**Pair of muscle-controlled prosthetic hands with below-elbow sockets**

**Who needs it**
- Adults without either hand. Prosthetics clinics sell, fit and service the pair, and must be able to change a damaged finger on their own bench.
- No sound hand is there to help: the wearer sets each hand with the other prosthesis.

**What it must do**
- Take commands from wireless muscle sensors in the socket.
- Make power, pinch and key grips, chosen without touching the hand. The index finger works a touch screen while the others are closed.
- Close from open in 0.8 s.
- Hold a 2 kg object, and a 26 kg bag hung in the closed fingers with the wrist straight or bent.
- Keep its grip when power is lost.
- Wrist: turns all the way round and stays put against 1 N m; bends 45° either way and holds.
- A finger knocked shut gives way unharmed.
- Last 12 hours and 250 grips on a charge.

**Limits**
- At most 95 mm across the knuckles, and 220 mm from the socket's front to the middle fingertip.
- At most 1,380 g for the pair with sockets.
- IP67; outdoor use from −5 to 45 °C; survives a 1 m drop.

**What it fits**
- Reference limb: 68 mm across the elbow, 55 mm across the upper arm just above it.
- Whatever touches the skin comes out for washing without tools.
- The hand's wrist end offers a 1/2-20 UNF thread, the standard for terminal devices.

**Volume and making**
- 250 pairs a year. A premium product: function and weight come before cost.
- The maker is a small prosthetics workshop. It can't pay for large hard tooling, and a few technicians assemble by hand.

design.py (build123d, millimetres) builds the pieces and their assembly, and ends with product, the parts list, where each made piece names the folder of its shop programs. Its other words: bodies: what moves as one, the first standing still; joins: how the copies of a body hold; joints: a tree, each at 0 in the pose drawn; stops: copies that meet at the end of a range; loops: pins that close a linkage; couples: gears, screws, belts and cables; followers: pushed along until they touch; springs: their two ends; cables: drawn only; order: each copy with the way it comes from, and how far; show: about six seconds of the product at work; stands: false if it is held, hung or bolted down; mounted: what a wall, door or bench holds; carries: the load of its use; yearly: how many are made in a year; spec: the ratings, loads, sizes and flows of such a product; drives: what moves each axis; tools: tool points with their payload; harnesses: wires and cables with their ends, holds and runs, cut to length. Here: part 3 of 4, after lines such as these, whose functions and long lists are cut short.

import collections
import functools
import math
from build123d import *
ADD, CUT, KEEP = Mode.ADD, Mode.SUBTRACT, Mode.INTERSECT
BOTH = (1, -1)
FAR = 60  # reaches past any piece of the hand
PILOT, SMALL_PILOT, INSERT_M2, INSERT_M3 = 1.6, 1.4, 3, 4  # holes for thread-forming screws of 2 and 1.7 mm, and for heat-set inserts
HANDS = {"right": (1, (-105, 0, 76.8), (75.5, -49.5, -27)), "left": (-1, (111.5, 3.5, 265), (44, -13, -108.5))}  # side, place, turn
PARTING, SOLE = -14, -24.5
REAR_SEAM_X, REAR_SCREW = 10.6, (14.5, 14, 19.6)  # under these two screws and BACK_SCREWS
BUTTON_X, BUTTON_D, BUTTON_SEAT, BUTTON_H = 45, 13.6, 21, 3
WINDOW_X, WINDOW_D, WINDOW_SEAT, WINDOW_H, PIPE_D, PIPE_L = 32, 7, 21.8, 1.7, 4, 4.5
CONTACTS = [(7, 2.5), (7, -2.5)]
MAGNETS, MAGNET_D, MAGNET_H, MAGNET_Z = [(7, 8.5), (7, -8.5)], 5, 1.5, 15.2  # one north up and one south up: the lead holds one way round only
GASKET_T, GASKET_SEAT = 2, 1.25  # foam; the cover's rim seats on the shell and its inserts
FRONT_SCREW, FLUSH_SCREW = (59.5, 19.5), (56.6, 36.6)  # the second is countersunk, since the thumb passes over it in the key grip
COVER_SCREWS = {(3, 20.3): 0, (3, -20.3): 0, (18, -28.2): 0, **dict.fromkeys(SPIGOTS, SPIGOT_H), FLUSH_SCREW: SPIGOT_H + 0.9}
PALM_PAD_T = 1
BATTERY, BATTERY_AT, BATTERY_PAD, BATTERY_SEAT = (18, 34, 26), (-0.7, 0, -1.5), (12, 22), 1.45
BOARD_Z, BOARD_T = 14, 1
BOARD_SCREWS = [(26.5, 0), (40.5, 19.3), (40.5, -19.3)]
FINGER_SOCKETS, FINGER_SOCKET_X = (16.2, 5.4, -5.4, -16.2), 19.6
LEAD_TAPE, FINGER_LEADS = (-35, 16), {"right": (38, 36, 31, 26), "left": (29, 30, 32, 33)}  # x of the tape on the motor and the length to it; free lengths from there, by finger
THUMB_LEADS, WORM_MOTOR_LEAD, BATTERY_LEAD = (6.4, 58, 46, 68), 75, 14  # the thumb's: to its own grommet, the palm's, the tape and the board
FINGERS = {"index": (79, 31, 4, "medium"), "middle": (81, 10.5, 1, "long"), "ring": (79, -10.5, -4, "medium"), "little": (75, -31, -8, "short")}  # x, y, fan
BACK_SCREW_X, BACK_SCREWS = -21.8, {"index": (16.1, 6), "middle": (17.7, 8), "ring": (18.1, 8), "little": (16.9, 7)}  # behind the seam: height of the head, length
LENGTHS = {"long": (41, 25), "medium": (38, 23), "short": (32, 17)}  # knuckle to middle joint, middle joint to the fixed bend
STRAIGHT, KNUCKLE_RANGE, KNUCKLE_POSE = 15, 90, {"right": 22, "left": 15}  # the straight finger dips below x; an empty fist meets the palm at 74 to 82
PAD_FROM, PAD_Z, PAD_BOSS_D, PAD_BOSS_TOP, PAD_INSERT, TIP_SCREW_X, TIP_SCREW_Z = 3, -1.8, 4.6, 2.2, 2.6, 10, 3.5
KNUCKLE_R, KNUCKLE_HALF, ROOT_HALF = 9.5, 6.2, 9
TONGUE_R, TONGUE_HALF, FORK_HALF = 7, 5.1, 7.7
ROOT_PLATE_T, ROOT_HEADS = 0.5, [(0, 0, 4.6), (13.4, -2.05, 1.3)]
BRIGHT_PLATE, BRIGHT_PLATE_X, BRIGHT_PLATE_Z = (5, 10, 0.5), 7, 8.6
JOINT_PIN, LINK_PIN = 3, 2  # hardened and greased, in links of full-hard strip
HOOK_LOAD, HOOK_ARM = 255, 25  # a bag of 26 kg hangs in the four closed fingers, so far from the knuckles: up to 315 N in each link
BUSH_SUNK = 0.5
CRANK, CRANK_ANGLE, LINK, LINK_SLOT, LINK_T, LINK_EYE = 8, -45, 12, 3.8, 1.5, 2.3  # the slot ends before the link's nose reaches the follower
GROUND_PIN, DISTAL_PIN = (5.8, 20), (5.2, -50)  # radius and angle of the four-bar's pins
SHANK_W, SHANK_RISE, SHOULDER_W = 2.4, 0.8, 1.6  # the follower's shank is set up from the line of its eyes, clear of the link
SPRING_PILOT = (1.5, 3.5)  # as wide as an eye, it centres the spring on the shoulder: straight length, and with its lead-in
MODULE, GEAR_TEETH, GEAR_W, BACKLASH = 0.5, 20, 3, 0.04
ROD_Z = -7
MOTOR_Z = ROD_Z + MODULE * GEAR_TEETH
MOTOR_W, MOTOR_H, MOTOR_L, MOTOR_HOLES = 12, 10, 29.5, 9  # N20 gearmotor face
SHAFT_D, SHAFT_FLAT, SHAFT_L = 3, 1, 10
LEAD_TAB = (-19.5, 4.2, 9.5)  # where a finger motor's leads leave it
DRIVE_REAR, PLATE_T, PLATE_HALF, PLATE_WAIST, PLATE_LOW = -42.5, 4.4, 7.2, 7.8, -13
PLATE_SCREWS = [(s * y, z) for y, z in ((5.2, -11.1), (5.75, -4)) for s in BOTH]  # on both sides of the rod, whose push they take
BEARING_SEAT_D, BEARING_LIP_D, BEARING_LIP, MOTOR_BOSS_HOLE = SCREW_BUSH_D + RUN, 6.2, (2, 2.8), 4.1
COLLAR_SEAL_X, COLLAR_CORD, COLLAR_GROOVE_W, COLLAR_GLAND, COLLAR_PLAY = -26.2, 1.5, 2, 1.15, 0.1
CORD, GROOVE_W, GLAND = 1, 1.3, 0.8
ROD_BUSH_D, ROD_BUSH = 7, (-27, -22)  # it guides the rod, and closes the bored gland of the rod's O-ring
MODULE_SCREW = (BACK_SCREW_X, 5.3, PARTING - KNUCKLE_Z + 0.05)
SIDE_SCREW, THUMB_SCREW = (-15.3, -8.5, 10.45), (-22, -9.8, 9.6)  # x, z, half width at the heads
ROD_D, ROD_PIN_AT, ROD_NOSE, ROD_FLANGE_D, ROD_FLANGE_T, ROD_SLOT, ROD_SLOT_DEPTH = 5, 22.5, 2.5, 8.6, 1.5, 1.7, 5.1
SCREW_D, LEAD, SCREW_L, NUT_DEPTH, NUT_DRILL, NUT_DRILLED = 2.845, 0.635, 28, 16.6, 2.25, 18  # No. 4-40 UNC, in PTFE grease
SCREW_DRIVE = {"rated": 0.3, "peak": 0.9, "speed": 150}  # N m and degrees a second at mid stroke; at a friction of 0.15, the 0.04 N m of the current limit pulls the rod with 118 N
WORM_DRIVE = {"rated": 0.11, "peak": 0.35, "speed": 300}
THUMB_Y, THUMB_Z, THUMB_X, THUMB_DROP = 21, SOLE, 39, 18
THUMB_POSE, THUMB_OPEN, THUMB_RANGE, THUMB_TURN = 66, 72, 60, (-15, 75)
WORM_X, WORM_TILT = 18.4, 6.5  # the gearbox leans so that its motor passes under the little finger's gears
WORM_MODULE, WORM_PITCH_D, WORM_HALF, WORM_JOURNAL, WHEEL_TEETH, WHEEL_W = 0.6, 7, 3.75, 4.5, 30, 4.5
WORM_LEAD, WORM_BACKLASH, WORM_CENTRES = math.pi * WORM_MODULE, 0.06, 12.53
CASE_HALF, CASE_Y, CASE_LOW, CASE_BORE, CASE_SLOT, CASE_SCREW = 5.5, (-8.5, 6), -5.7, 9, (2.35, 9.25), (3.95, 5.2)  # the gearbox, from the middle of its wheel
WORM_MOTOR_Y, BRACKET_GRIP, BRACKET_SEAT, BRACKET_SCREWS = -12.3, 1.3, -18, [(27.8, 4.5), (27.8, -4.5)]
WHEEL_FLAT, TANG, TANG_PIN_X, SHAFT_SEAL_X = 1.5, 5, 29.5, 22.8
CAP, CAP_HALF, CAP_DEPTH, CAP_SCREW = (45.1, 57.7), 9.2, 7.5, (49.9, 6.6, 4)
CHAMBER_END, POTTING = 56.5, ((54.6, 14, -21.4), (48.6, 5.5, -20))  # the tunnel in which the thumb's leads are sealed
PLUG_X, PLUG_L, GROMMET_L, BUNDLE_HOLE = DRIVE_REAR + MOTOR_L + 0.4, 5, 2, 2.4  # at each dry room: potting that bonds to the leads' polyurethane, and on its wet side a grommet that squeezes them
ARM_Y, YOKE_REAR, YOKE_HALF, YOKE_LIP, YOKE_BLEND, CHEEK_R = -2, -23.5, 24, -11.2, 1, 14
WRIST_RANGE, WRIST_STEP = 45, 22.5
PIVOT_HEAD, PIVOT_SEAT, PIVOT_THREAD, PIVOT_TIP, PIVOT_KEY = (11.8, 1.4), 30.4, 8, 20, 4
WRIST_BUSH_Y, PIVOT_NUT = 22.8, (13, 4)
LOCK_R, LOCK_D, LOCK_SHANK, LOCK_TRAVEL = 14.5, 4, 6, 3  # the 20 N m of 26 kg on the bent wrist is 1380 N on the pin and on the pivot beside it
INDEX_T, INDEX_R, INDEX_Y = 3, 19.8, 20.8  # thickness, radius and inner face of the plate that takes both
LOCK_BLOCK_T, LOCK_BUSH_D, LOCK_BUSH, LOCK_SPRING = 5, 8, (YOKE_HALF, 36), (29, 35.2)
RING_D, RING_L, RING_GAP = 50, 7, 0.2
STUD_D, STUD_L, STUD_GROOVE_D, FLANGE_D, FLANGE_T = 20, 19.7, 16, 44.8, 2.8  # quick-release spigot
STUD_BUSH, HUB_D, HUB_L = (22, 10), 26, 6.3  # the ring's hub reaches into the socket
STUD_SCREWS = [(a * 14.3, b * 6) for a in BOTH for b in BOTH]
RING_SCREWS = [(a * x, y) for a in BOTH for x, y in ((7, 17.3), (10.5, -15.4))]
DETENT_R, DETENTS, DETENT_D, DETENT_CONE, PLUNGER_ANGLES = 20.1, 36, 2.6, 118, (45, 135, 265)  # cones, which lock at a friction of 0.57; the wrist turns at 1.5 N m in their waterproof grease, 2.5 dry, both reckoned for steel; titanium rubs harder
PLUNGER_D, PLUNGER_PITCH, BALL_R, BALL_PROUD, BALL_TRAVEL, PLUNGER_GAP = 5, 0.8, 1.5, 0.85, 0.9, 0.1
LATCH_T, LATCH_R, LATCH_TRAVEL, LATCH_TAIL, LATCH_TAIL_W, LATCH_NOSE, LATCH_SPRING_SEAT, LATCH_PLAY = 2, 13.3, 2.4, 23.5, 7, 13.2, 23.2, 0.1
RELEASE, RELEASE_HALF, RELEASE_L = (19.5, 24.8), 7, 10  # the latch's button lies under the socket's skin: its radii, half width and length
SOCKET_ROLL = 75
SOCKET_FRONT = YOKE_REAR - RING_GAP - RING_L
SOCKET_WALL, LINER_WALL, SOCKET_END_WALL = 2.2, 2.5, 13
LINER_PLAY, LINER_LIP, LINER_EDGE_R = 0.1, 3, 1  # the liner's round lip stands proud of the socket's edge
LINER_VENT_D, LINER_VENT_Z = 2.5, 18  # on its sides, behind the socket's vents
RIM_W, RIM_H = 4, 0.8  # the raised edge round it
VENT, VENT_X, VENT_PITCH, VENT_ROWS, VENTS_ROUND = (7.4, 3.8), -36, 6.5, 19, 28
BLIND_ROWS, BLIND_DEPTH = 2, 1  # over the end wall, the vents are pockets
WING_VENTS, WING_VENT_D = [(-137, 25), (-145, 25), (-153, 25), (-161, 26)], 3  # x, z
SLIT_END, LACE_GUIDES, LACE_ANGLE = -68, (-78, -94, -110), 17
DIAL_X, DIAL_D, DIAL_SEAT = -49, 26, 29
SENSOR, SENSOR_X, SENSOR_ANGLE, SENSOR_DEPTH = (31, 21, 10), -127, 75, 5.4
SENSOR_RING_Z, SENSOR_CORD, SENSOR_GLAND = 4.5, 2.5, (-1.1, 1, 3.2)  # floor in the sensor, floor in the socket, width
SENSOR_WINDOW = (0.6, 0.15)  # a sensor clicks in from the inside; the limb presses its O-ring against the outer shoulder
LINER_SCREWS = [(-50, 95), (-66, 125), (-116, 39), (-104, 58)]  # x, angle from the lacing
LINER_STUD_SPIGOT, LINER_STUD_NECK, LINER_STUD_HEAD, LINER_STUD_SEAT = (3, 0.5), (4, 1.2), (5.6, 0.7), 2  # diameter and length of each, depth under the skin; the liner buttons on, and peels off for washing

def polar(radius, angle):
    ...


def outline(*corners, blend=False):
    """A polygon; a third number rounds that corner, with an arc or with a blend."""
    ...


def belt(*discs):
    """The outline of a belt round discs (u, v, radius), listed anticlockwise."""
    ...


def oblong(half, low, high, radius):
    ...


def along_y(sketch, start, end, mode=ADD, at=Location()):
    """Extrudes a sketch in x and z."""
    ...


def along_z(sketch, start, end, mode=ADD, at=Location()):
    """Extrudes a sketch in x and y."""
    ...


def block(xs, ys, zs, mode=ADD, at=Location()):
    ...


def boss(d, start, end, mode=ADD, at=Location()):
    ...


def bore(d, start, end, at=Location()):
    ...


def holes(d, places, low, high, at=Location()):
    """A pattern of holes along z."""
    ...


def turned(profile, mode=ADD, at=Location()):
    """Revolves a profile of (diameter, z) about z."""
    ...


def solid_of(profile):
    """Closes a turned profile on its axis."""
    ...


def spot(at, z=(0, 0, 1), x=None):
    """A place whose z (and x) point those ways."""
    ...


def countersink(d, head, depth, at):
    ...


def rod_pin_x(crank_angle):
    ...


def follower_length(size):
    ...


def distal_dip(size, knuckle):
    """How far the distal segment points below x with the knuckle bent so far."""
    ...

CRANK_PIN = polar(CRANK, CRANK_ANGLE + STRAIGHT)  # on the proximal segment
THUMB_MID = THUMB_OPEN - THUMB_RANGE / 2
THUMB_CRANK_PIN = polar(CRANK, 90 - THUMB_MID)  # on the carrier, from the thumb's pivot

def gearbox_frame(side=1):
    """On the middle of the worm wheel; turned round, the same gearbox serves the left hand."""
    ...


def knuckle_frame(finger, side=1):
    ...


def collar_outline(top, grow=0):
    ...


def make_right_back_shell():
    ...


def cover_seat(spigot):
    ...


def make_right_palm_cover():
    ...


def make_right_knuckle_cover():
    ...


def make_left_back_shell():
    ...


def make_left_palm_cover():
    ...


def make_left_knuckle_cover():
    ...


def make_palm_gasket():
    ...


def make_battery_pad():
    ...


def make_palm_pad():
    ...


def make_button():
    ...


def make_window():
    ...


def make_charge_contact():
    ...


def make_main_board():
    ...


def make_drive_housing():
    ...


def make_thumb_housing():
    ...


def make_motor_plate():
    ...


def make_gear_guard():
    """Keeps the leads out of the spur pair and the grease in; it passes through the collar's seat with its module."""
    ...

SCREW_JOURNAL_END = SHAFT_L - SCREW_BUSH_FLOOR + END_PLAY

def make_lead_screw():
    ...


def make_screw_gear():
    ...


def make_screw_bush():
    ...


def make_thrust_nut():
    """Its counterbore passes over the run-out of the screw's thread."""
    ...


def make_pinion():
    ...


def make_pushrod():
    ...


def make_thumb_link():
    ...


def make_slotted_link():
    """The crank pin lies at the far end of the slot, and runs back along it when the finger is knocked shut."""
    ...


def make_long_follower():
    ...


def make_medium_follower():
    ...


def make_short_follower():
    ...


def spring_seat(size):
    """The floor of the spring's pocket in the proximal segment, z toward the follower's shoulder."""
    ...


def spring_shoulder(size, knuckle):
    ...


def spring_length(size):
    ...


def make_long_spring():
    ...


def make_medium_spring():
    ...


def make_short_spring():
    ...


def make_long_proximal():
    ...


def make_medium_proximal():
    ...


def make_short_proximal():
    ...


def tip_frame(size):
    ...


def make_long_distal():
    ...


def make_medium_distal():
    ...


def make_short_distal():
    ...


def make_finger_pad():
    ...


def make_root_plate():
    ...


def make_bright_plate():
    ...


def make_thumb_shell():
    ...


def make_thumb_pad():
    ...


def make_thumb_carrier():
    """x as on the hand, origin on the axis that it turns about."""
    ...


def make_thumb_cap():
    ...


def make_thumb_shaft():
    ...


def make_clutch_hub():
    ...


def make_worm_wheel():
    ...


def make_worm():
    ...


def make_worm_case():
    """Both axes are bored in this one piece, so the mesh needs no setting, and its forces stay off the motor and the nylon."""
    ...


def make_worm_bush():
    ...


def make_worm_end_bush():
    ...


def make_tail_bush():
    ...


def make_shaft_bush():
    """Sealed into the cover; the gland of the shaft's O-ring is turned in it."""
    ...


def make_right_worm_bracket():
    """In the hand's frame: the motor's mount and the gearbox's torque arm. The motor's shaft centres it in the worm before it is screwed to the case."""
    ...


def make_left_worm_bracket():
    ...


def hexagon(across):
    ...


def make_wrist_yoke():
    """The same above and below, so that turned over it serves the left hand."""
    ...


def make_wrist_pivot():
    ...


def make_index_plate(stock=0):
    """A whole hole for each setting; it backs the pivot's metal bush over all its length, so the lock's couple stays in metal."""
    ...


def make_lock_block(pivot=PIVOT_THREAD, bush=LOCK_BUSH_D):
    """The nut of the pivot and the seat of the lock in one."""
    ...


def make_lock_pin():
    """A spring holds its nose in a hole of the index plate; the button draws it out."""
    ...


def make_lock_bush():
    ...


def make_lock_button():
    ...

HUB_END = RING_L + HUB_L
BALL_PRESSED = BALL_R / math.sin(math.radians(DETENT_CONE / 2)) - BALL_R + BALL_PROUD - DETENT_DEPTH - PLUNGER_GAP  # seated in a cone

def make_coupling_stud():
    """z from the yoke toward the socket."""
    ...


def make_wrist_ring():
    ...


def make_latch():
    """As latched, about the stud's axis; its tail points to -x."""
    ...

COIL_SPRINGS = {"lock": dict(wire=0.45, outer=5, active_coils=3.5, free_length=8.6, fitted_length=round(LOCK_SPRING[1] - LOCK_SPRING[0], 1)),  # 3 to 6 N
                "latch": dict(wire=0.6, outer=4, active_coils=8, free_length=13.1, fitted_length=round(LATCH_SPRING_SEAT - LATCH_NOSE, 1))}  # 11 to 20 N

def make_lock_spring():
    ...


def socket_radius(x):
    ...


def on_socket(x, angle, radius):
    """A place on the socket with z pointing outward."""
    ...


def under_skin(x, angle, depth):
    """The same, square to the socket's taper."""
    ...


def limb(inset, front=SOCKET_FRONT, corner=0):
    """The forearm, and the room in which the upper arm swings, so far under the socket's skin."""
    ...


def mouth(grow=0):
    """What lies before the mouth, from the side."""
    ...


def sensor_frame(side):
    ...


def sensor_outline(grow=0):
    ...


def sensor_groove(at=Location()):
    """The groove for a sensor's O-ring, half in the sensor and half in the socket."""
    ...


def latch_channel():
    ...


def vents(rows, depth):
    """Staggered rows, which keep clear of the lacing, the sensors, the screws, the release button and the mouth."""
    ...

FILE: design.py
def make_socket():
    face = spot((SOCKET_FRONT, 0, 0), (-1, 0, 0), (0, 0, 1))
    latch_z = HUB_L + (LATCH_T + LATCH_PLAY) / 2
    with BuildPart() as rim:
        add(limb(-RIM_H))
        along_y(mouth(-RIM_W), -FAR, FAR, CUT)
    with BuildPart() as vent:
        along_z(outline((-VENT[0] / 2, 0), (-0.8, -VENT[1] / 2), (0.8, -VENT[1] / 2), (VENT[0] / 2, 0), (0.8, VENT[1] / 2), (-0.8, VENT[1] / 2)), 0, SOCKET_WALL + 2)
    with BuildPart() as socket:
        add(limb(0))
        add(rim.part)
        turned([(0, 20), (DIAL_D + 4, 20), (DIAL_D + 1, DIAL_SEAT + 2), (DIAL_D - 3, DIAL_SEAT + 2), (DIAL_D - 3, DIAL_SEAT), (0, DIAL_SEAT)], at=Pos(DIAL_X, 0, 0))
        for s in BOTH:
            loft([sensor_frame(s) * Pos(0, 0, z) * sensor_outline(grow) for z, grow in ((-1, 4), (SENSOR[2] - 1.5, 1.8))])
            for x in LACE_GUIDES:
                guide = on_socket(x, s * LACE_ANGLE, socket_radius(x))
                along_z(oblong(5.5, -2.5, 2.5, 2), -1.5, 2.6, at=guide)
                for end in BOTH:
                    bore(1.4, (end * 2.5, -3, 1.1), (end * 2.5, 3, 1.1), guide)
        add(limb(SOCKET_WALL, SOCKET_FRONT - SOCKET_END_WALL, 1), mode=CUT)
        along_y(mouth(), -FAR, FAR, KEEP)
        bore(DIAL_D - 2.7, (DIAL_X, 0, DIAL_SEAT), (DIAL_X, 0, FAR))
        along_z(belt((SLIT_END, 0, 1.5), (-150, 0, 2.5)), 0, FAR, CUT)
        for s in BOTH:
            window = sensor_frame(s)
            along_z(sensor_outline(SENSOR_WINDOW[0]), -10, SENSOR_RING_Z, CUT, window)
            along_z(sensor_outline(SENSOR_WINDOW[1]), 0, FAR, CUT, window)
            sensor_groove(window)
            for x, angle in LINER_SCREWS:
                countersink(LINER_STUD_SPIGOT[0] + 0.2, 4.6, 4, under_skin(x, s * angle, 0.1))
                bore(LINER_STUD_NECK[0] + 0.4, (0, 0, 0), (0, 0, -1), under_skin(x, s * angle, LINER_STUD_SEAT))
        along_z(latch_channel(), 0, HUB_L + LATCH_T + LATCH_PLAY, CUT, face)
        block((-FAR, 0), (-LATCH_TAIL_W / 2 - 1.2, LATCH_TAIL_W / 2 + 1.2), (0, HUB_L + LATCH_T + LATCH_PLAY), CUT, face)
        block((-FAR, LATCH_TRAVEL + 0.4 - RELEASE[0]), (-RELEASE_HALF - 0.4, RELEASE_HALF + 0.4), (0, RELEASE_L + 0.45), CUT, face)
        bore(COIL_SPRINGS["latch"]["outer"] + 0.5, (0, 0, latch_z), (LATCH_SPRING_SEAT, 0, latch_z), face)
        bore(STUD_D + 0.6, (0, 0, 0), (0, 0, SOCKET_END_WALL), face)
        holes(5.6, [polar(DETENT_R, angle) for angle in PLUNGER_ANGLES], 0, 8.5, face)
        holes(INSERT_M3, RING_SCREWS, 0, 5.5, face)
        with Locations(*vents(range(BLIND_ROWS), BLIND_DEPTH), *vents(range(BLIND_ROWS, VENT_ROWS), SOCKET_WALL + 1)):
            add(vent.part, mode=CUT)
        holes(WING_VENT_D, WING_VENTS, -FAR, FAR, upright(0))
    return socket.part


LINER_STUD_PROFILE = [LINER_STUD_SPIGOT, (LINER_STUD_SPIGOT[0], 0), (LINER_STUD_NECK[0], 0), (LINER_STUD_NECK[0], -LINER_STUD_NECK[1]), (LINER_STUD_HEAD[0], -LINER_STUD_NECK[1]),
                      (LINER_STUD_HEAD[0], -LINER_STUD_NECK[1] - LINER_STUD_HEAD[1])]


def make_liner_stud():
    with BuildPart() as stud:
        turned(solid_of(LINER_STUD_PROFILE))
        Hole(1)
    return stud.part


def make_liner():
    """A soft cup, closed under the socket's slit and over the studs."""
    front = SOCKET_FRONT - SOCKET_END_WALL
    with BuildPart() as liner:
        add(limb(SOCKET_WALL + LINER_PLAY, front, 3))
        add(limb(SOCKET_WALL + LINER_WALL, front - LINER_WALL, 3), mode=CUT)
        along_y(mouth(LINER_LIP), -FAR, FAR, KEEP)
        fillet(liner.edges(Select.NEW), LINER_EDGE_R)
        for s in BOTH:
            along_z(sensor_outline(0.1), -10, FAR, CUT, sensor_frame(s))
            for x, angle in LINER_SCREWS:
                turned(solid_of(LINER_STUD_PROFILE), CUT, under_skin(x, s * angle, LINER_STUD_SEAT))
        holes(LINER_VENT_D, [(x, z) for x, y, z in (vent.position for vent in vents(range(BLIND_ROWS + 1, VENT_ROWS), SOCKET_WALL)) if y > 0 and abs(z) < LINER_VENT_Z], -FAR, FAR, upright(0))
    return liner.part


# ---- Bought parts ----
def gearmotor(tab):
    """Face on z = 0, shaft toward +z; the leads leave by a tab on its flat, or by the middle of the encoder's cap."""
    with BuildPart() as motor:
        block((-MOTOR_W / 2, MOTOR_W / 2), (-MOTOR_H / 2, MOTOR_H / 2), (-9, 0))
        fillet(motor.edges().filter_by(Axis.Z), 0.8)
        with BuildSketch(Plane.XY.offset(-9)):
            Circle(MOTOR_W / 2)
            Rectangle(MOTOR_W, MOTOR_H, mode=KEEP)
        extrude(amount=-15)
        along_z(oblong(MOTOR_W / 2 - 0.2, 0.1 - MOTOR_H / 2, MOTOR_H / 2 - 0.1, 1.5), -MOTOR_L, -24)
        if tab:
            along_z(oblong(1.5, -4.5, 1.2, 0.7), -1.5, 0, at=Pos(-LEAD_TAB[1], LEAD_TAB[2] - MOTOR_Z, DRIVE_REAR - LEAD_TAB[0]))
        boss(4, (0, 0, 0), (0, 0, 0.8))
        turned([(0, 1), (SHAFT_D + 0.06, 1), (SHAFT_D + 0.06, -1.6), (6.2, -1.6), (6.2, -4.6), (0, -4.6)], CUT)
        for s in BOTH:
            bore(1.6, (s * MOTOR_HOLES / 2, 0, 0), (s * MOTOR_HOLES / 2, 0, -2.2))
    return motor.part


def make_finger_motor():
    return gearmotor(True)


def make_thumb_motor():
    return gearmotor(False)


def make_motor_shaft():
    with BuildPart() as shaft:
        turned([(0, SHAFT_L), (SHAFT_D - 0.5, SHAFT_L), (SHAFT_D, SHAFT_L - 0.25), (SHAFT_D, -1.7), (6, -1.7), (6, -4.5), (0, -4.5)])
        block((-2, 2), (SHAFT_FLAT, 2), (1, SHAFT_L), CUT)
    return shaft.part


def sleeve(inside, outside, start, end):
    with BuildPart() as ring:
        turned([(inside, start), (outside, start), (outside, end), (inside, end)])
    return ring.part


def flanged_bush(inside, seat, length, flange, thick):
    with BuildPart() as bush:
        turned([(inside + 0.04, thick), (flange, thick), (flange, 0), (seat, 0), (seat, thick - length + 0.4), (seat - 0.4, thick - length), (inside + 0.04, thick - length)])
    return bush.part


def make_pivot_nut():
    with BuildPart() as nut:
        along_z(hexagon(PIVOT_NUT[0]), 0, PIVOT_NUT[1])
        Hole(PIVOT_THREAD / 2)
    return nut.part


def dowel(d, length):
    with BuildPart() as pin:
        turned(solid_of([(0.8 * d, 0), (d, 0.1 * d), (d, length - 0.1 * d), (0.8 * d, length)]))
    return pin.part


def screw(d, length, head, high, point=0.1):
    """A socket screw; high = 0 gives a countersunk head."""
    crown = [(head * 0.85, high), (head, high * 0.7), (head, 0), (d, 0)] if high else [(head, 0), (d, (d - head) / 2)]
    with BuildPart() as part:
        turned(solid_of([*crown, (d, point * d - length), (d * (0.8 if point < 0.3 else 0.2), -length)]))
        with BuildSketch(Plane.XY.offset(high)):
            RegularPolygon(0.4 * d, 6)
        extrude(amount=-0.45 * d, mode=CUT)
    return part.part


def tapping_screw(d, length):
    return screw(d, length, 1.9 * d, 0.83 * d, point=0.8)


def make_rod_seal():
    with BuildPart() as seal:
        Torus((ROD_D + CORD) / 2, CORD / 2)
    return seal.part


def o_ring(middle, cord):
    """As it lies in its groove."""
    path = middle.wire()
    with BuildPart() as seal:
        with BuildSketch(Plane(path @ 0, z_dir=path % 0)):
            Circle(cord / 2)
        sweep(path=path)
    return seal.part


def collar_seal(top):
    return o_ring(collar_outline(top, COLLAR_PLAY - COLLAR_GLAND / 2), COLLAR_CORD)


def make_sensor_ring():
    return o_ring(sensor_outline(SENSOR_GLAND[0] + SENSOR_CORD / 2), SENSOR_CORD)


def make_battery():
    with BuildPart() as pack:
        Box(*BATTERY)
        fillet(pack.edges().filter_by(Axis.Y), 3)
    return pack.part


def make_plunger_body():
    with BuildPart() as body:
        turned([(0, -12), (4.2, -12), (5, -11.6), (5, -0.4), (4.2, 0), (2.92, 0), (2.92, -0.18), (3.1, -0.18), (3.1, -7.4), (0, -7.4)])
        block((-3, 3), (-0.4, 0.4), (-12, -11.1), CUT)
    return body.part


def make_plunger_ball():
    with BuildPart() as ball:
        with Locations((0, 0, BALL_PROUD - BALL_R)):
            Sphere(BALL_R)
    return ball.part


def make_dial_base():
    with BuildPart() as base:
        turned(solid_of([(DIAL_D - 3.6, 0), (DIAL_D - 3.05, 0.4), (DIAL_D - 3.05, 3), (6, 3), (6, 5), (9, 5), (9, 6)]))
    return base.part


def make_dial_knob():
    with BuildPart() as knob:
        turned([(6.1, 3.05), (DIAL_D, 3.05), (DIAL_D, 7.5, 1.5), (DIAL_D - 7, 7.5), (DIAL_D - 8, 7), (12, 7), (11, 7.7), (0, 7.7), (0, 6.05), (9.1, 6.05), (9.1, 4.95), (6.1, 4.95)])
        with PolarLocations(DIAL_D / 2 + 0.5, 24):
            Hole(1)
    return knob.part


def make_muscle_sensor():
    with BuildPart() as sensor:
        along_z(sensor_outline(), 0, SENSOR[2])
        fillet(sensor.edges().group_by(Axis.Z)[-1], 1.4)
        sensor_groove()
        for x in (-10, 0, 10):
            along_z(oblong(2.5, -6, 6, 2), -0.8, 0, at=Pos(x, 0, 0))  # electrodes
        bore(7, (0, 0, SENSOR[2] - 1), (0, 0, FAR))
    return sensor.part


def make_sensor_lens():
    with BuildPart() as lens:
        turned(solid_of([(7, SENSOR[2] - 1), (7, SENSOR[2] + 0.4, 0.4)]))
    return lens.part


# ---- Assembly ----
X, Y, Z = Vector(1, 0, 0), Vector(0, 1, 0), Vector(0, 0, 1)
PLACES = collections.defaultdict(list)
BODIES = collections.defaultdict(list, sockets=[])
JOINS, JOINTS, STOPS, LOOPS, COUPLES, FOLLOWERS, SPRINGS, DRIVES, TOOLS, CARRIES, LOADS, LACES, HARNESSES, ORDER = ([] for _ in range(14))


def fit(name, at, body, *joined):
    """Places a copy on a body, joined as (copy, how), and gives its name."""
    PLACES[name].append(at)
    copy = f"{name}-{len(PLACES[name])}"
    BODIES[body].append(copy)
    JOINS.extend([copy, *join] for join in joined)
    return copy


def point(frame, *at):
    return list((frame * Pos(*at)).position)


def way(frame, direction, length=1):
    return list((frame * Pos(direction.normalized() * length)).position - frame.position)


def step(copies, frame, direction, travel, **more):
    return {"put": [copies] if isinstance(copies, str) else copies, "from": way(frame, direction), "travel": travel, **more}


def group(name, steps, frame, direction, travel, **more):
    return [{"group": name, "steps": steps}, step("@" + name, frame, direction, travel, **more)]


def insert(steps, name, at, body, *joined, travel=15):
    """Fits a screw, insert or bush along its own axis."""
    copy = fit(name, at, body, *joined)
    steps.append(step(copy, at, Z, travel))
    return copy


def joint(name, kind, on, frame, axis, **more):
    JOINTS.append({"name": name, "type": kind, "on": on, "moves": name, "at": point(frame, 0, 0, 0), "axis": way(frame, axis), **more})
    return name


def upright(y):
    """Stands a flat piece in x and z, from y toward -y."""
    return Pos(0, y, 0) * Rot(90, 0, 0)


def toward(start, end):
    """A place at start (x, z) whose x points to end."""
    return Pos(start[0], 0, start[1]) * Rot(0, -math.degrees(math.atan2(end[1] - start[1], end[0] - start[0])), 0)


def cross_pin(steps, d, length, at, body, held_by):
    copy = fit(f"Pin {d}x{length}", at * spot((0, -length / 2, 0), Y), body, (held_by, "press"))
    steps.append(step(copy, at, -Y, length + 12))
    return copy


def fit_motor(steps, name, kind, face, shaft_at, body, screw_name, grip):
    turns = joint(f"{name} motor", "hinge", body, face, Z)
    motor, shaft = fit(kind, face, body), fit("Motor shaft", shaft_at, turns)
    steps.append(step([motor, shaft], face, -Z, 35))
    for s in BOTH:
        insert(steps, screw_name, face * Pos(s * MOTOR_HOLES / 2, 0, grip), body)
    return motor, shaft, turns

def fit_drive(steps, name, frame, body, housing, digit, link_name, crank_angle, crank_body):
    """Gearmotor, spur pair, self-locking lead screw, pushrod and link; gives the motor's two copies."""
    rear = frame * spot((DRIVE_REAR, 0, 0), -X, -Y)
    pin_x, crank = rod_pin_x(crank_angle), polar(CRANK, crank_angle)
    at_link = frame * toward((pin_x, ROD_Z), crank)
    at_screw = frame * spot((DRIVE_REAR - SHAFT_L, 0, ROD_Z), X, Y)
    at_shaft = rear * Pos(0, MOTOR_Z, 0) * Rot(0, 0, 180 / GEAR_TEETH)
    at_bush, at_thrust = rear * Pos(0, ROD_Z, 0), rear * Pos(0, ROD_Z, BEARING_LIP[1])
    slides = joint(f"{name} rod", "slide", body, frame * Pos(pin_x, 0, ROD_Z), X)
    swings = joint(f"{name} link", "hinge", slides, at_link, Y)
    turns = joint(f"{name} screw", "hinge", body, at_screw, Z)

    steps.append(step(fit("Rod seal", frame * spot((ROD_BUSH[1] + GROOVE_W / 2, 0, ROD_Z), X), body), frame, -X, 30))
    insert(steps, "Rod bush", frame * spot((ROD_BUSH[1], 0, ROD_Z), -X), body, (housing, "press"), travel=30)
    steps.append(step(fit(f"{digit} collar seal", frame * Plane.YZ.offset(COLLAR_SEAL_X).location, body), frame, -X, 25))
    rod = fit("Pushrod", frame * spot((pin_x - ROD_PIN_AT, 0, ROD_Z), X, -Z), slides)
    steps.append(step(rod, frame, -X, 45))
    plate = fit("Motor plate", rear, body)
    on_plate = [{"put": [plate]}, step(fit("Screw bush", at_bush, body, (plate, "glue")), rear, -Z, 10)]
    on_plate.append(step([fit("Thrust housing washer", at_thrust, body), fit("Thrust shaft washer", at_thrust, turns)], rear, Z, 10))
    lead_screw = fit("Lead screw", at_screw, turns)
    on_plate.append(step(lead_screw, rear, Z, 30))
    insert(on_plate, "Thrust nut", at_screw * Pos(0, 0, SCREW_JOURNAL_END), turns, (lead_screw, "glue"), travel=22)
    motor, shaft, motor_turns = fit_motor(on_plate, name, f"{digit} gearmotor", rear * Pos(0, MOTOR_Z, 0), at_shaft, body, "Screw M1.6x6", PLATE_T)
    steps += group(f"{name} motor plate", on_plate, rear, Z, 35)  # the screw is wound into the rod by its flat
    for x, y in PLATE_SCREWS:
        insert(steps, "Tapping screw 2x10", rear * Pos(x, y, PLATE_T), body)
    gear = fit("Screw gear", at_screw, turns, (lead_screw, "glue"))
    steps.append(step(gear, rear, Z, 15))
    pinion = insert(steps, "Pinion", at_shaft * Pos(0, 0, SHAFT_L - GEAR_W), motor_turns, (shaft, "glue"))
    if digit == "Finger":
        insert(steps, "Gear guard", rear, body, (plate, "glue"))
    steps.append(step(fit(link_name, at_link * upright(LINK_T / 2), swings), frame, -Z, 12))
    cross_pin(steps, LINK_PIN, ROD_D, at_link, slides, rod)

    # A finger's spring holds its crank pin at the end of the link's slot
    LOOPS.append({"between": [swings, crank_body], "at": point(frame, crank[0], 0, crank[1]), "axis": way(frame, Y)})
    COUPLES.append({"follows": turns, "drive": slides, "ratio": -360 / LEAD, "between": [lead_screw, rod]})
    COUPLES.append({"follows": motor_turns, "drive": turns, "ratio": 1, "between": [pinion, gear]})
    return [motor, shaft]


def motor_lead(name, motor, at, after, board, socket, run, holds, wire="silicone"):
    """The six leads that a gearmotor comes with, from the place at which they leave it along z to its socket on the board."""
    cores = [(f"M{socket}A", "red", 0.5), (f"M{socket}B", "black", 0.5), ("VENC", "blue", 0.005), (f"ENC{socket}A", "yellow", 0.001), (f"ENC{socket}B", "white", 0.001), ("GND", "green", 0.01)]
    pins = {f"{k + 1}": point(at, 0.8 * (k % 3 - 1), 0.8 * (k // 3 - 0.5), 0) for k in range(len(cores))}
    HARNESSES.append({"name": f"{name} lead", "after": after, "holds": holds, "runs": [["motor", *run, "board"]],
                      "ends": {"motor": {"on": motor, "by": "lead", "at": point(at, 0, 0, 0), "out": way(at, Z), "pins": pins},
                               "board": {"board": board, "ref": f"J{socket}", "fitted_in_place": "palm" in holds, "keyed": "numbered sleeve"}},
                      "wires": [[net, f"motor.{k}", f"board.{k}", f"AWG30 {colour} {wire}", amps] for k, (net, colour, amps) in enumerate(cores, 1)]})


def seal_lead(steps, at, body, host):
    """In a bore that runs along z from a dry room to the wet."""
    grommet = fit("Lead grommet", at * Pos(0, 0, PLUG_L), body, (host, "press"))
    steps += [step(grommet, at, Z, GROMMET_L + 0.3), {"put": [fit("Lead potting", at, body, (host, "glue"))], "in_place": "poured"}]
    return grommet


def fit_bushes(steps, frame, half, body, host, name="Joint bush"):
    for s in BOTH:
        insert(steps, name, frame * spot((0, s * (half - BUSH_SUNK), 0), s * Y), body, (host, "press"))


def fit_finger(side, finger, frame, palm):
    """One module: drive, both segments and the crossed follower that couples them."""
    name, size, bent = f"{side} {finger}", FINGERS[finger][3], KNUCKLE_POSE[side]
    ground, middle, dip = polar(*GROUND_PIN), polar(LENGTHS[size][0], -STRAIGHT - bent), distal_dip(size, bent)
    far_pin = tuple(Vector(middle) + Vector(polar(DISTAL_PIN[0], DISTAL_PIN[1] - dip)))
    at_proximal, at_distal = frame * Rot(0, STRAIGHT + bent, 0), frame * Pos(middle[0], 0, middle[1]) * Rot(0, dip, 0)
    at_follower, at_tip = frame * toward(ground, far_pin), at_distal * tip_frame(size)
    seat, shoulder = spring_seat(size).position, spring_shoulder(size, bent)
    at_spring = at_proximal * spot((seat + shoulder) / 2, shoulder - seat) * Pos(0, 0, -spring_length(size) / 2)
    knuckle = joint(f"{name} knuckle", "hinge", palm, frame, Y, range=[-bent, KNUCKLE_RANGE - bent])
    curls = joint(f"{name} middle joint", "hinge", knuckle, at_distal, Y)
    follows = joint(f"{name} follower", "hinge", palm, at_follower, Y)

    housing = fit("Drive housing", frame, palm)
    steps = [{"put": [housing]}]
    fit_bushes(steps, frame, KNUCKLE_HALF, palm, housing, "Knuckle bush")
    motor = fit_drive(steps, name, frame, palm, housing, "Finger", "Slotted link", CRANK_ANGLE - bent, knuckle)

    outer = fit(f"Finger distal {size}", at_distal, curls)
    segments = [{"put": [outer]}]
    fit_bushes(segments, at_distal, TONGUE_HALF, curls, outer)
    pad = fit("Conductive finger pad" if finger == "index" else "Finger pad", at_tip, curls, (outer, "glue"))
    on_pad = [{"put": [pad]}]
    insert(on_pad, "Insert M1.6", at_tip * Pos(TIP_SCREW_X, 0, PAD_BOSS_TOP), curls, (pad, "glue"))
    segments += group(f"{name} pad", on_pad, at_tip, -Z, 12)
    insert(segments, "Screw M1.6x4", at_tip * Pos(TIP_SCREW_X, 0, TIP_SCREW_Z), curls)
    if finger == "index":
        touch = at_distal * Pos(LINK_EYE, 0, 0) * Rot(0, -DISTAL_PIN[1], 0) * Pos(DISTAL_PIN[0], 0, 0) * Rot(0, DISTAL_PIN[1] + 90, 0)
        segments.append(step(fit("Touch pin", touch, curls), at_distal, -X, 35))  # the follower's eye presses it into the pad
    segments.append(step(fit(f"Follower {size}", at_follower * upright(LINK_T / 2), follows), at_distal, -Z, 15))
    cross_pin(segments, LINK_PIN, 10, at_follower * Pos(follower_length(size), 0, 0), curls, outer)
    spring = fit(f"Return spring {size}", at_spring, knuckle)
    segments.append({"put": [spring], "path": [way(at_follower, -X, SPRING_PILOT[1]), way(at_follower, -Z, SHANK_RISE), way(at_follower, -X, 35)]})
    inner = fit(f"Finger proximal {size}", at_proximal, knuckle)
    segments.append(step(inner, at_follower, -X, 55))
    cross_pin(segments, JOINT_PIN, 15, at_distal, knuckle, inner)
    if (side, finger) == ("right", "little"):
        insert(segments, "Bright plate", at_proximal * Pos(BRIGHT_PLATE_X, 0, BRIGHT_PLATE_Z), knuckle, (inner, "glue"))
    steps += group(f"{name} finger", segments, at_proximal, X, 30)
    cross_pin(steps, LINK_PIN, 12, at_follower, palm, housing)
    cross_pin(steps, JOINT_PIN, 18, frame, knuckle, inner)
    cross_pin(steps, LINK_PIN, 18, at_proximal * Pos(CRANK_PIN[0], 0, CRANK_PIN[1]), knuckle, inner)
    for s in BOTH:
        plate = fit("Root plate", at_proximal * upright(s * (ROOT_HALF - ROOT_PLATE_T / 2) + ROOT_PLATE_T / 2), knuckle, (inner, "glue"))
        steps.append(step(plate, frame, s * Y, 8))

    LOOPS.append({"between": [follows, curls], "at": point(frame, far_pin[0], 0, far_pin[1]), "axis": way(frame, Y)})
    SPRINGS.append({"copy": spring, "from": [knuckle, point(at_proximal, *seat)], "to": [follows, point(at_proximal, *shoulder)]})
    STOPS.extend({"joint": knuckle, "at": -bent, "between": [inner, other]} for other in (housing, outer))
    DRIVES.append({"joint": knuckle, "by": motor, **SCREW_DRIVE})
    return group(f"{name} module", steps, frame, X, 45), motor[0], inner


def fit_thumb(steps, side, s, hand, palm, cover, board):
    """The carrier and its worm drive in the palm cover, and the thumb on the carrier."""
    axis = hand * Pos(0, s * THUMB_Y, THUMB_Z)
    along, pivot = axis * spot((0, 0, 0), X, Z), axis * Pos(THUMB_X, 0, -THUMB_DROP)
    frame = pivot * Rot(0, 180 + THUMB_POSE, 0)
    turns = joint(f"{side} thumb rotation", "hinge", palm, axis * Pos(THUMB_X, 0, 0), s * X, range=list(THUMB_TURN))
    bends = joint(f"{side} thumb flexion", "hinge", turns, pivot, -Y, range=[THUMB_POSE - THUMB_OPEN, THUMB_POSE - THUMB_OPEN + THUMB_RANGE])

    gearbox = hand * gearbox_frame(s)
    at_hub, at_worm = along * Pos(0, 0, WORM_X), gearbox * spot((0, 0, WORM_CENTRES), Y, -Z)
    at_motor = gearbox * spot((0, WORM_MOTOR_Y, WORM_CENTRES), Y, -X)
    wheel = fit("Worm wheel", gearbox * spot((0, 0, 0), X, Z), turns)
    clutch = [{"put": [wheel]}]
    ring = insert(clutch, "Tolerance ring", at_hub, turns, (wheel, "press"))
    hub = fit("Clutch hub", at_hub, turns, (ring, "press"))
    steps += group(f"{side} clutch", [*clutch, step(hub, axis, -X, 10)], axis, 5 * Z - 3 * s * Y, 30)

    case = fit("Worm case", gearbox, palm, (cover, "glue"))
    on_case, on_bracket = [{"put": [case]}], [{"put": [fit(f"Worm bracket {side}", hand, palm)]}]
    *rotator, motor_turns = fit_motor(on_bracket, f"{side} worm", "Finger gearmotor", at_motor, at_worm * Pos(0, 0, WORM_MOTOR_Y), palm, "Screw M1.6x3", BRACKET_GRIP)
    worm = fit("Worm", at_worm, motor_turns)
    on_case.append(step(fit("Worm end bush", at_worm, palm, (case, "glue")), gearbox, -Y, 20))
    on_case += [step(fit("Tail bush", along, palm, (case, "glue")), axis, -X, 10), step(worm, gearbox, -Y, 20), step(fit("Worm bush", at_worm, palm, (case, "glue")), gearbox, -Y, 10),
                *group(f"{side} worm motor", on_bracket, gearbox, -Y, 15)]
    for k in BOTH:
        insert(on_case, "Screw M1.6x6", gearbox * spot((k * CASE_SCREW[0], WORM_MOTOR_Y + 0.8, CASE_SCREW[1]), -Y), palm, travel=35)
    steps += group(f"{side} worm drive", on_case, gearbox, Z, 25)
    bush = fit("Shaft bush", along, palm, (cover, "glue"), (case, "glue"))
    steps += group(f"{side} shaft seal", [{"put": [bush]}, {"put": [fit("Rod seal", along * Pos(0, 0, SHAFT_SEAL_X), palm)], "in_place": "opened"}], axis, X, 10)
    steps.append({"put": [fit("Thumb shaft", along, turns, (hub, "glue"))], "path": [way(axis, X, 13.4), way(axis, -Z, 20)]})
    for x, y in BRACKET_SCREWS:
        insert(steps, "Tapping screw 2x6", hand * Pos(x, y, BRACKET_SEAT + 2), palm)

    housing = fit("Thumb housing", frame, bends)
    thumb = [{"put": [housing]}]
    fit_bushes(thumb, frame, KNUCKLE_HALF, bends, housing)
    flexor = fit_drive(thumb, f"{side} thumb", frame, bends, housing, "Thumb", "Thumb link", THUMB_POSE - THUMB_MID - 90, turns)
    at_thumb = frame * spot((PLUG_X, 0, MOTOR_Z), X)
    thumb_grommet = seal_lead(thumb, at_thumb, bends, housing)
    shell = fit("Thumb shell", frame, bends)
    thumb += [step(shell, frame, -X, 45), step(fit("Thumb pad", frame, bends, (shell, "glue")), frame, -Z, 10)]
    for k in BOTH:
        insert(thumb, "Countersunk tapping screw 1.7x5", frame * spot((THUMB_SCREW[0], k * THUMB_SCREW[2], THUMB_SCREW[1]), k * Y), bends)
    carrier = fit("Thumb carrier", axis, turns)
    thumb.append(step(carrier, frame, X, 30))
    cross_pin(thumb, JOINT_PIN, 18, pivot, turns, carrier)
    cross_pin(thumb, LINK_PIN, 18, pivot * Pos(THUMB_CRANK_PIN[0], 0, THUMB_CRANK_PIN[1]), turns, carrier)
    thumb.append(step(fit("Thumb bush", axis * spot((CAP[0], 0, 0), -X), palm, (cover, "glue")), axis, X, 10))
    steps += group(f"{side} thumb", thumb, axis, -Z, 30)
    steps.append(step(fit("Pin 2x14", axis * spot((TANG_PIN_X, -7, 0), Y), turns, (carrier, "press")), axis, s * Y, 30))
    start, end = (Vector(x, s * y, z) for x, y, z in POTTING)
    at_palm = hand * spot(end, start - end) * Pos(0, 0, 2.2)
    palm_grommet = seal_lead(steps, at_palm, palm, cover)
    steps.append(step(fit("Thumb cap", axis, palm), axis, -Z + X, 15))
    for k in BOTH:
        insert(steps, "Tapping screw 2x10", axis * spot((CAP_SCREW[0], k * CAP_SCREW[1], -CAP_SCREW[2]), -Z), palm, travel=10.5)

    COUPLES.append({"follows": motor_turns, "drive": turns, "ratio": WHEEL_TEETH, "between": [worm, wheel]})
    DRIVES.extend([{"joint": turns, "by": rotator, **WORM_DRIVE}, {"joint": bends, "by": flexor, **SCREW_DRIVE}])

    # Both leads are long enough to be plugged in while the cover is held off.
    led = lambda *points: [point(hand, x, s * y, z) for x, y, z in points]
    gripped = lambda grommet, at, sense: {"by": grommet, "at": point(at, 0, 0, PLUG_L + GROMMET_L / 2), "along": way(at, sense * Z)}
    holds = {"thumb": gripped(thumb_grommet, at_thumb, 1), "palm": gripped(palm_grommet, at_palm, -1),
             "tape": {"by": "tape", "on": rotator[0], "at": point(at_motor, -s * 2, MOTOR_H / 2 + 1.4, -11), "along": way(at_motor, s * X - 8 * Z)}}
    motor_lead(f"{side} thumb", flexor[0], frame * spot((DRIVE_REAR + MOTOR_L, 0, MOTOR_Z), X, Y), f"@{side} thumb", board, 5 if s > 0 else 6,
               [THUMB_LEADS[0], "thumb", THUMB_LEADS[1], *(point(axis, x, 0, z) for x, z in ((33, -16), (34.5, -6), (39, 0), (49, 0))), "palm",
                THUMB_LEADS[2], *led((41, 0, -18), (31, 0, -14), (26, 1.3, -9)), "tape", THUMB_LEADS[3], *led((18.5, -13, -6), (16, -15.5, -2), (11, -13, 1), (11, -4, -1), (13, 8, -2))], holds, "flex PUR")
    motor_lead(f"{side} worm", rotator[0], at_motor * Pos(-LEAD_TAB[1], LEAD_TAB[2] - MOTOR_Z, DRIVE_REAR - LEAD_TAB[0]), f"@{side} worm drive", board, 6 if s > 0 else 5,
               [WORM_MOTOR_LEAD, *led((16, 6, -4), (18, 12, -1), (17.5, 3, 1), (15, -5, -1), (12.5, -11, 1))], {})


def fit_palm(side, s, hand, palm):
    """The back shell is the sealed tub; the palm cover closes it and carries the thumb."""
    below = lambda x, y, z: hand * spot((x, s * y, z), -Z)
    flat = lambda z, t: hand * Pos(0, 0, z) * Rot(90 - 90 * s, 0, 0) * Pos(0, 0, -t / 2)  # turned over for the left hand
    shell = fit(f"Back shell {side}", hand, palm)
    steps = [{"put": [shell]}]
    for (x, y), spigot in COVER_SCREWS.items():
        insert(steps, "Insert M2", below(x, y, PARTING - spigot), palm, (shell, "press"))
    index_plate = fit("Index plate", hand * upright(INDEX_T / 2 - s * (INDEX_Y + INDEX_T / 2)), palm, (shell, "glue"))
    on_plate = [{"put": [index_plate]}]
    insert(on_plate, "Pivot bush", hand * spot((0, -s * INDEX_Y, 0), s * Y), palm, (index_plate, "press"))
    steps += group(f"{side} index plate", on_plate, hand, -s * Y, 15)
    insert(steps, "Pivot bush", hand * spot((0, s * WRIST_BUSH_Y, 0), s * Y), palm, (shell, "press"))
    for k in BOTH:
        insert(steps, "Countersunk tapping screw 1.7x3", hand * Pos(REAR_SCREW[0], k * REAR_SCREW[1], REAR_SCREW[2]), palm)
    for x, y in MAGNETS:
        insert(steps, "Magnet", below(x, y, MAGNET_Z + MAGNET_H), palm, (shell, "glue"), travel=35)
    insert(steps, "Button", hand * Pos(BUTTON_X, 0, BUTTON_SEAT), palm, (shell, "press"))
    insert(steps, "Window", hand * Pos(WINDOW_X, 0, WINDOW_SEAT), palm, (shell, "glue"))

    board = fit("Main board", hand * Pos(0, 0, BOARD_Z), palm)
    on_board = [{"put": [board]}]
    for x, y in CONTACTS:
        insert(on_board, "Charge contact", hand * Pos(x, y, BOARD_Z + BOARD_T), palm, (board, "solder"), (shell, "glue"))
    steps += group(f"{side} board", on_board, hand, -Z, 40)
    for x, y in BOARD_SCREWS:
        insert(steps, "Tapping screw 2x5", below(x, y, BOARD_Z), palm, travel=35)

    segments = []
    for finger in FINGERS:
        frame = hand * knuckle_frame(finger, s)
        module, motor, segment = fit_finger(side, finger, frame, palm)
        steps += module
        insert(steps, "Countersunk tapping screw 2x8", frame * spot((MODULE_SCREW[0], -s * MODULE_SCREW[1], MODULE_SCREW[2]), -Z), palm)
        insert(steps, f"Countersunk tapping screw 1.7x{BACK_SCREWS[finger][1]}", frame * Pos(BACK_SCREW_X, 0, BACK_SCREWS[finger][0]), palm)
        socket = list(FINGERS)[::s].index(finger) + 1
        tape = {"by": "tape", "on": motor, "at": point(frame, LEAD_TAPE[0], *LEAD_TAB[1:]), "along": way(frame, -X), "after": f"@{side} {finger} motor plate"}
        past_guard = point(frame, FINGER_SOCKET_X + 7 - FINGERS[finger][0], LEAD_TAB[1] + 0.6, LEAD_TAB[2]), point(hand, FINGER_SOCKET_X + 4.5, FINGER_SOCKETS[socket - 1], 9)
        motor_lead(f"{side} {finger}", motor, frame * spot(LEAD_TAB, -X, Y), module[-1]["put"][0], board, socket,
                   [LEAD_TAPE[1], "tape", FINGER_LEADS[side][len(segments)], *past_guard], {"tape": tape})
        segments.append(segment)
    steps.append(step(fit(f"Knuckle cover {side}", hand, palm), hand, Z, 40))
    for finger, k in (("index", s), ("little", -s)):
        insert(steps, "Countersunk tapping screw 1.7x6", hand * knuckle_frame(finger, s) * spot((SIDE_SCREW[0], k * SIDE_SCREW[2], SIDE_SCREW[1]), k * Y), palm)
    battery = fit("Battery", hand * Pos(BATTERY_AT), palm, (shell, "glue"))
    steps.append(step(battery, hand, -Z, 35))
    HARNESSES.append({"name": f"{side} battery lead", "after": battery, "runs": [["pack", BATTERY_LEAD, "board"]],
                      "ends": {"pack": {"on": battery, "by": "lead", "at": point(hand, BATTERY_AT[0] + BATTERY[0] / 2, 0, -6), "out": way(hand, X), "row": way(hand, Y), "pitch": 1.8},
                               "board": {"board": board, "ref": "BT1"}},
                      "wires": [["VBAT", "pack.1", "board.1", "AWG22 red silicone", 3], ["GND", "pack.2", "board.2", "AWG22 black silicone", 3], ["NTC", "pack.3", "board.3", "AWG28 white silicone", 0.001]]})
    steps.append(step(fit("Palm gasket", flat(PARTING - GASKET_SEAT / 2, GASKET_T), palm), hand, -Z, 10))

    cover = fit(f"Palm cover {side}", hand, palm)
    on_cover = [{"put": [cover]}, step(fit("Palm pad", flat(SOLE - PALM_PAD_T / 2, PALM_PAD_T), palm, (cover, "glue")), hand, -Z, 10)]
    insert(on_cover, "Battery pad", hand * Pos(BATTERY_AT) * Pos(0, 0, -BATTERY[2] / 2 - BATTERY_SEAT), palm, (cover, "glue"))
    fit_thumb(on_cover, side, s, hand, palm, cover, board)
    steps += group(f"{side} palm cover", on_cover, hand, -Z, 30)
    for (x, y), spigot in COVER_SCREWS.items():
        insert(steps, "Countersunk screw M2x5" if (x, y) == FLUSH_SCREW else "Screw M2x5" if spigot else "Screw M2x6", below(x, y, cover_seat(spigot)), palm)

    TOOLS.append({"on": cover, "at": point(hand, 45, -10 * s, SOLE), "payload_kg": 2})
    CARRIES.append({"on": segments, "newtons": HOOK_LOAD, "way": way(hand, X)})  # the bag's pull on pins, wrist and coupling; LOADS has its moments
    LOADS.extend({"joint": f"{side} {finger} knuckle", "newton_metres": HOOK_LOAD / len(FINGERS) * HOOK_ARM / 1000} for finger in FINGERS)
    LOADS.extend([{"joint": f"{side} wrist flexion", "newton_metres": 20}, {"joint": f"{side} thumb rotation", "newton_metres": 1.8}])
    return steps, index_plate


def fit_wrist(steps, side, s, hand, wrist, index_plate):
    """The yoke on two stub pivots, its lock, and the coupling stud."""
    lock, face = hand * spot((-LOCK_R, 0, 0), -s * Y), hand * spot((YOKE_REAR, s * ARM_Y, 0), -X, Z)
    yoke = fit("Wrist yoke", hand * Rot(90 - 90 * s, 0, 0), wrist)
    lock_block = fit("Lock block", hand * upright(LOCK_BLOCK_T / 2 - s * (YOKE_HALF + LOCK_BLOCK_T / 2)), wrist, (yoke, "glue"))
    nut = fit("Thin nut M8", hand * spot((0, s * YOKE_HALF, 0), s * Y, X), wrist, (yoke, "glue"))
    steps += group(f"{side} yoke", [{"put": [yoke]}, step(lock_block, hand, s * Y, 10), step(nut, hand, -s * Y, 10)], hand, -X, 45)
    for k in BOTH:
        insert(steps, "Wrist pivot", hand * spot((0, 0, 0), k * Y), wrist)
    unlocks = joint(f"{side} wrist lock", "slide", wrist, lock * Pos(0, 0, sum(LOCK_BUSH) / 2), Z, range=[0, LOCK_TRAVEL])
    pin = fit("Lock pin", lock, unlocks)
    on_pin = [{"put": [pin]}]
    spring = insert(on_pin, "Lock spring", lock * Pos(0, 0, LOCK_SPRING[0]), wrist)
    bush = insert(on_pin, "Lock bush", lock, wrist, (lock_block, "glue"), travel=20)
    button = insert(on_pin, "Lock button", lock, unlocks, (pin, "press"))
    steps += group(f"{side} lock", on_pin, lock, Z, 20)
    SPRINGS.append({"copy": spring, "from": [wrist, point(lock, 0, 0, LOCK_SPRING[1])], "to": [unlocks, point(lock, 0, 0, LOCK_SPRING[0])]})
    STOPS.extend([{"joint": unlocks, "at": 0, "between": [button, bush]}, {"joint": unlocks, "at": LOCK_TRAVEL, "between": [pin, bush]}])
    stud = insert(steps, "Coupling stud", face, wrist)
    for x, y in STUD_SCREWS:
        insert(steps, "Countersunk screw M3x8", face * Pos(x, y, FLANGE_T - 0.1), wrist)
    return stud, {"holds_by": [pin, index_plate], "after": {unlocks: LOCK_TRAVEL}}


def fit_socket(side, frame, stud):
    """Socket, liner, lacing, sensors, and the ring with its latch and detents."""
    face, body = frame * spot((SOCKET_FRONT, 0, 0), -X, Z), "sockets"
    at_ring = face * Pos(0, 0, -RING_L)
    socket = fit("Socket", frame, body)
    liner, steps = fit("Liner", frame, body), [step(socket, frame, -X, 30)]
    for k in BOTH:
        for x, angle in LINER_SCREWS:
            seat = frame * under_skin(x, k * angle, LINER_STUD_SEAT)
            steps.append({"put": [fit("Liner stud", seat, body, (liner, "snap"))], "path": [way(seat, -Z, 12), way(frame, -X, 170)]})
            insert(steps, "Countersunk screw M2x3", frame * under_skin(x, k * angle, 0.15), body)
    steps.append(step(liner, frame, -X, 160))
    for k in BOTH:
        at = frame * sensor_frame(k)
        sensor = fit("Muscle sensor", at, body)
        on_sensor = [{"put": [sensor, fit("Sensor lens", at, body)]}]
        insert(on_sensor, "Sensor ring", at * Pos(0, 0, SENSOR_RING_Z), body, (sensor, "press"), (socket, "snap"))
        steps += [{"group": f"{sensor} with its ring", "steps": on_sensor}, {"put": [f"@{sensor} with its ring"], "path": [way(at, -Z, 20), way(frame, -X, 100)]}]
    at_dial = frame * Pos(DIAL_X, 0, DIAL_SEAT)
    dial = [fit("Dial base", at_dial, body, (socket, "glue")), fit("Dial knob", at_dial, f"{side} dial")]
    joint(f"{side} dial", "hinge", body, at_dial, Z, holds_by=dial)
    steps.append(step(dial, at_dial, Z, 15))
    for k in BOTH:
        eyes = [(x + end * 2.5, k * (-1) ** row * LACE_ANGLE, socket_radius(x) + 1.1) for row, x in enumerate(LACE_GUIDES) for end in BOTH]
        ends = [point(at_dial, 1 - DIAL_D / 2, -k * 4, 2.5), *(point(frame * on_socket(*eye), 0, math.copysign(2.5, eye[1]), 0) for eye in eyes)]
        crossing = [point(frame * on_socket(eyes[-1][0], -eyes[-1][1], eyes[-1][2]), 0, -2.5, 0)] if k > 0 else []
        for a, b in zip(ends[::2], [*ends[1::2], *crossing]):
            heading = list((Vector(b) - Vector(a)).normalized())
            LACES.append({"d": 0.8, "finish": "black cord", "through": [[body, a, heading], [body, b, heading]]})

    for x, y in RING_SCREWS:
        insert(steps, "Insert M3", face * spot((x, y, 0), -Z), body, (socket, "press"))
    at_latch = face * Pos(0, 0, HUB_L + LATCH_PLAY / 2)
    releases = joint(f"{side} release", "slide", body, at_latch * Pos(-LATCH_R, 0, LATCH_T / 2), X, range=[0, LATCH_TRAVEL])
    latch = fit("Latch", at_latch, releases)
    at_spring = at_latch * spot((LATCH_SPRING_SEAT, 0, LATCH_T / 2), -X)
    spring = fit("Latch spring", at_spring, body)
    steps.append({"put": [spring], "path": [way(face, -X, 15), way(face, -Z, 15)]})
    steps += group(f"{side} latch", [{"put": [latch]}, step(fit("Release button", face, releases, (latch, "glue")), face, -X, 10)], face, -Z, 15)
    SPRINGS.append({"copy": spring, "from": [body, point(at_spring, 0, 0, 0)], "to": [releases, point(at_spring, 0, 0, COIL_SPRINGS["latch"]["fitted_length"])]})

    ring = fit("Wrist ring", at_ring, body)
    on_ring, balls = [{"put": [ring]}], []
    insert(on_ring, "Stud bush", at_ring * Pos(0, 0, HUB_END - STUD_BUSH[1]), body, (ring, "press"))
    for k, angle in enumerate(PLUNGER_ANGLES, 1):
        at = at_ring * spot((*polar(DETENT_R, angle), FLANGE_T - RING_GAP + PLUNGER_GAP), -Z)
        clicks = joint(f"{side} detent {k}", "slide", body, at, -Z, range=[0, round(BALL_TRAVEL - BALL_PRESSED, 2)])
        balls.append(fit("Plunger ball", at * Pos(0, 0, -BALL_PRESSED), clicks))
        on_ring.append(step([fit("Plunger body", at, body), balls[-1]], at, -Z, 15))
        FOLLOWERS.append({"joint": clicks, "between": [balls[-1], stud], "toward": -1})
    steps += group(f"{side} ring", on_ring, face, -Z, 20)
    for x, y in RING_SCREWS:
        insert(steps, "Countersunk screw M3x8", at_ring * spot((x, y, FLANGE_T + 0.1), -Z), body)
    return steps, balls[0]


def fit_arm(side, s, place, turn):
    hand = Location(place, turn)
    forearm_axis = hand * Pos(0, s * ARM_Y, 0)
    wrist = joint(f"{side} wrist rotation", "hinge", "sockets", forearm_axis * Pos(SOCKET_FRONT, 0, 0), s * X)
    palm = joint(f"{side} wrist flexion", "hinge", wrist, hand, Y, range=[-WRIST_RANGE, WRIST_RANGE])
    rotation, flexion = JOINTS[-2:]
    steps, index_plate = fit_palm(side, s, hand, palm)
    stud, locked = fit_wrist(steps, side, s, hand, wrist, index_plate)
    on_socket_steps, ball = fit_socket(side, forearm_axis * Rot(-s * SOCKET_ROLL, 0, 0), stud)
    flexion.update(locked)
    rotation.update(holds_by=[ball, stud])
    pressed = way(forearm_axis * Rot(-s * SOCKET_ROLL, 0, 0), Z, LATCH_TRAVEL)
    ORDER.extend(on_socket_steps + group(f"{side} hand", steps, hand, X, 30, aside={copy: pressed for copy in BODIES[f"{side} release"]}))


for arm, pose in HANDS.items():
    fit_arm(arm, *pose)


def copies(name, piece):
    return [at * piece for at in PLACES[name]]


if __name__ == "__main__":
    assembly = Compound(children=[
        *copies("Back shell right", make_right_back_shell()),  # Back shell right
        *copies("Palm cover right", make_right_palm_cover()),  # Palm cover right
        *copies("Knuckle cover right", make_right_knuckle_cover()),  # Knuckle cover right
        *copies("Worm bracket right", make_right_worm_bracket()),  # Worm bracket right
        *copies("Back shell left", make_left_back_shell()),  # Back shell left
        *copies("Palm cover left", make_left_palm_cover()),  # Palm cover left
        *copies("Knuckle cover left", make_left_knuckle_cover()),  # Knuckle cover left
        *copies("Worm bracket left", make_left_worm_bracket()),  # Worm bracket left
        *copies("Palm gasket", make_palm_gasket()),  # Palm gasket
        *copies("Battery pad", make_battery_pad()),  # Battery pad
        *copies("Palm pad", make_palm_pad()),  # Palm pad
        *copies("Button", make_button()),  # Button
        *copies("Window", make_window()),  # Window
        *copies("Main board", make_main_board()),  # Main board
        *copies("Charge contact", make_charge_contact()),  # Charge contact
        *copies("Drive housing", make_drive_housing()),  # Drive housing
        *copies("Motor plate", make_motor_plate()),  # Motor plate
        *copies("Gear guard", make_gear_guard()),  # Gear guard
        *copies("Lead screw", make_lead_screw()),  # Lead screw
        *copies("Screw gear", make_screw_gear()),  # Screw gear
        *copies("Screw bush", make_screw_bush()),  # Screw bush
        *copies("Thrust nut", make_thrust_nut()),  # Thrust nut
        *copies("Pinion", make_pinion()),  # Pinion
        *copies("Pushrod", make_pushrod()),  # Pushrod
        *copies("Slotted link", make_slotted_link()),  # Slotted link
        *copies("Return spring long", make_long_spring()),  # Return spring long
        *copies("Return spring medium", make_medium_spring()),  # Return spring medium
        *copies("Return spring short", make_short_spring()),  # Return spring short
        *copies("Finger proximal long", make_long_proximal()),  # Finger proximal long
        *copies("Finger distal long", make_long_distal()),  # Finger distal long
        *copies("Follower long", make_long_follower()),  # Follower long
        *copies("Finger proximal medium", make_medium_proximal()),  # Finger proximal medium
        *copies("Finger distal medium", make_medium_distal()),  # Finger distal medium
        *copies("Follower medium", make_medium_follower()),  # Follower medium
        *copies("Finger proximal short", make_short_proximal()),  # Finger proximal short
        *copies("Finger distal short", make_short_distal()),  # Finger distal short
        *copies("Follower short", make_short_follower()),  # Follower short
        *copies("Finger pad", make_finger_pad()),  # Finger pad
        *copies("Conductive finger pad", make_finger_pad()),  # Conductive finger pad
        *copies("Root plate", make_root_plate()),  # Root plate
        *copies("Bright plate", make_bright_plate()),  # Bright plate
        *copies("Thumb housing", make_thumb_housing()),  # Thumb housing
        *copies("Thumb shell", make_thumb_shell()),  # Thumb shell
        *copies("Thumb pad", make_thumb_pad()),  # Thumb pad
        *copies("Thumb link", make_thumb_link()),  # Thumb link

        *copies("Thumb carrier", make_thumb_carrier()),  # Thumb carrier
        *copies("Thumb cap", make_thumb_cap()),  # Thumb cap
        *copies("Thumb shaft", make_thumb_shaft()),  # Thumb shaft
        *copies("Worm wheel", make_worm_wheel()),  # Worm wheel
        *copies("Worm", make_worm()),  # Worm
        *copies("Worm case", make_worm_case()),  # Worm case
        *copies("Worm bush", make_worm_bush()),  # Worm bush
        *copies("Worm end bush", make_worm_end_bush()),  # Worm end bush
        *copies("Shaft bush", make_shaft_bush()),  # Shaft bush
        *copies("Tail bush", make_tail_bush()),  # Tail bush
        *copies("Clutch hub", make_clutch_hub()),  # Clutch hub
        *copies("Wrist yoke", make_wrist_yoke()),  # Wrist yoke
        *copies("Wrist pivot", make_wrist_pivot()),  # Wrist pivot
        *copies("Index plate", make_index_plate()),  # Index plate
        *copies("Lock pin", make_lock_pin()),  # Lock pin
        *copies("Lock bush", make_lock_bush()),  # Lock bush
        *copies("Lock button", make_lock_button()),  # Lock button
        *copies("Lock block", make_lock_block()),  # Lock block
        *copies("Lock spring", make_lock_spring()),  # Lock spring
        *copies("Coupling stud", make_coupling_stud()),  # Coupling stud
        *copies("Wrist ring", make_wrist_ring()),  # Wrist ring
        *copies("Latch", make_latch()),  # Latch
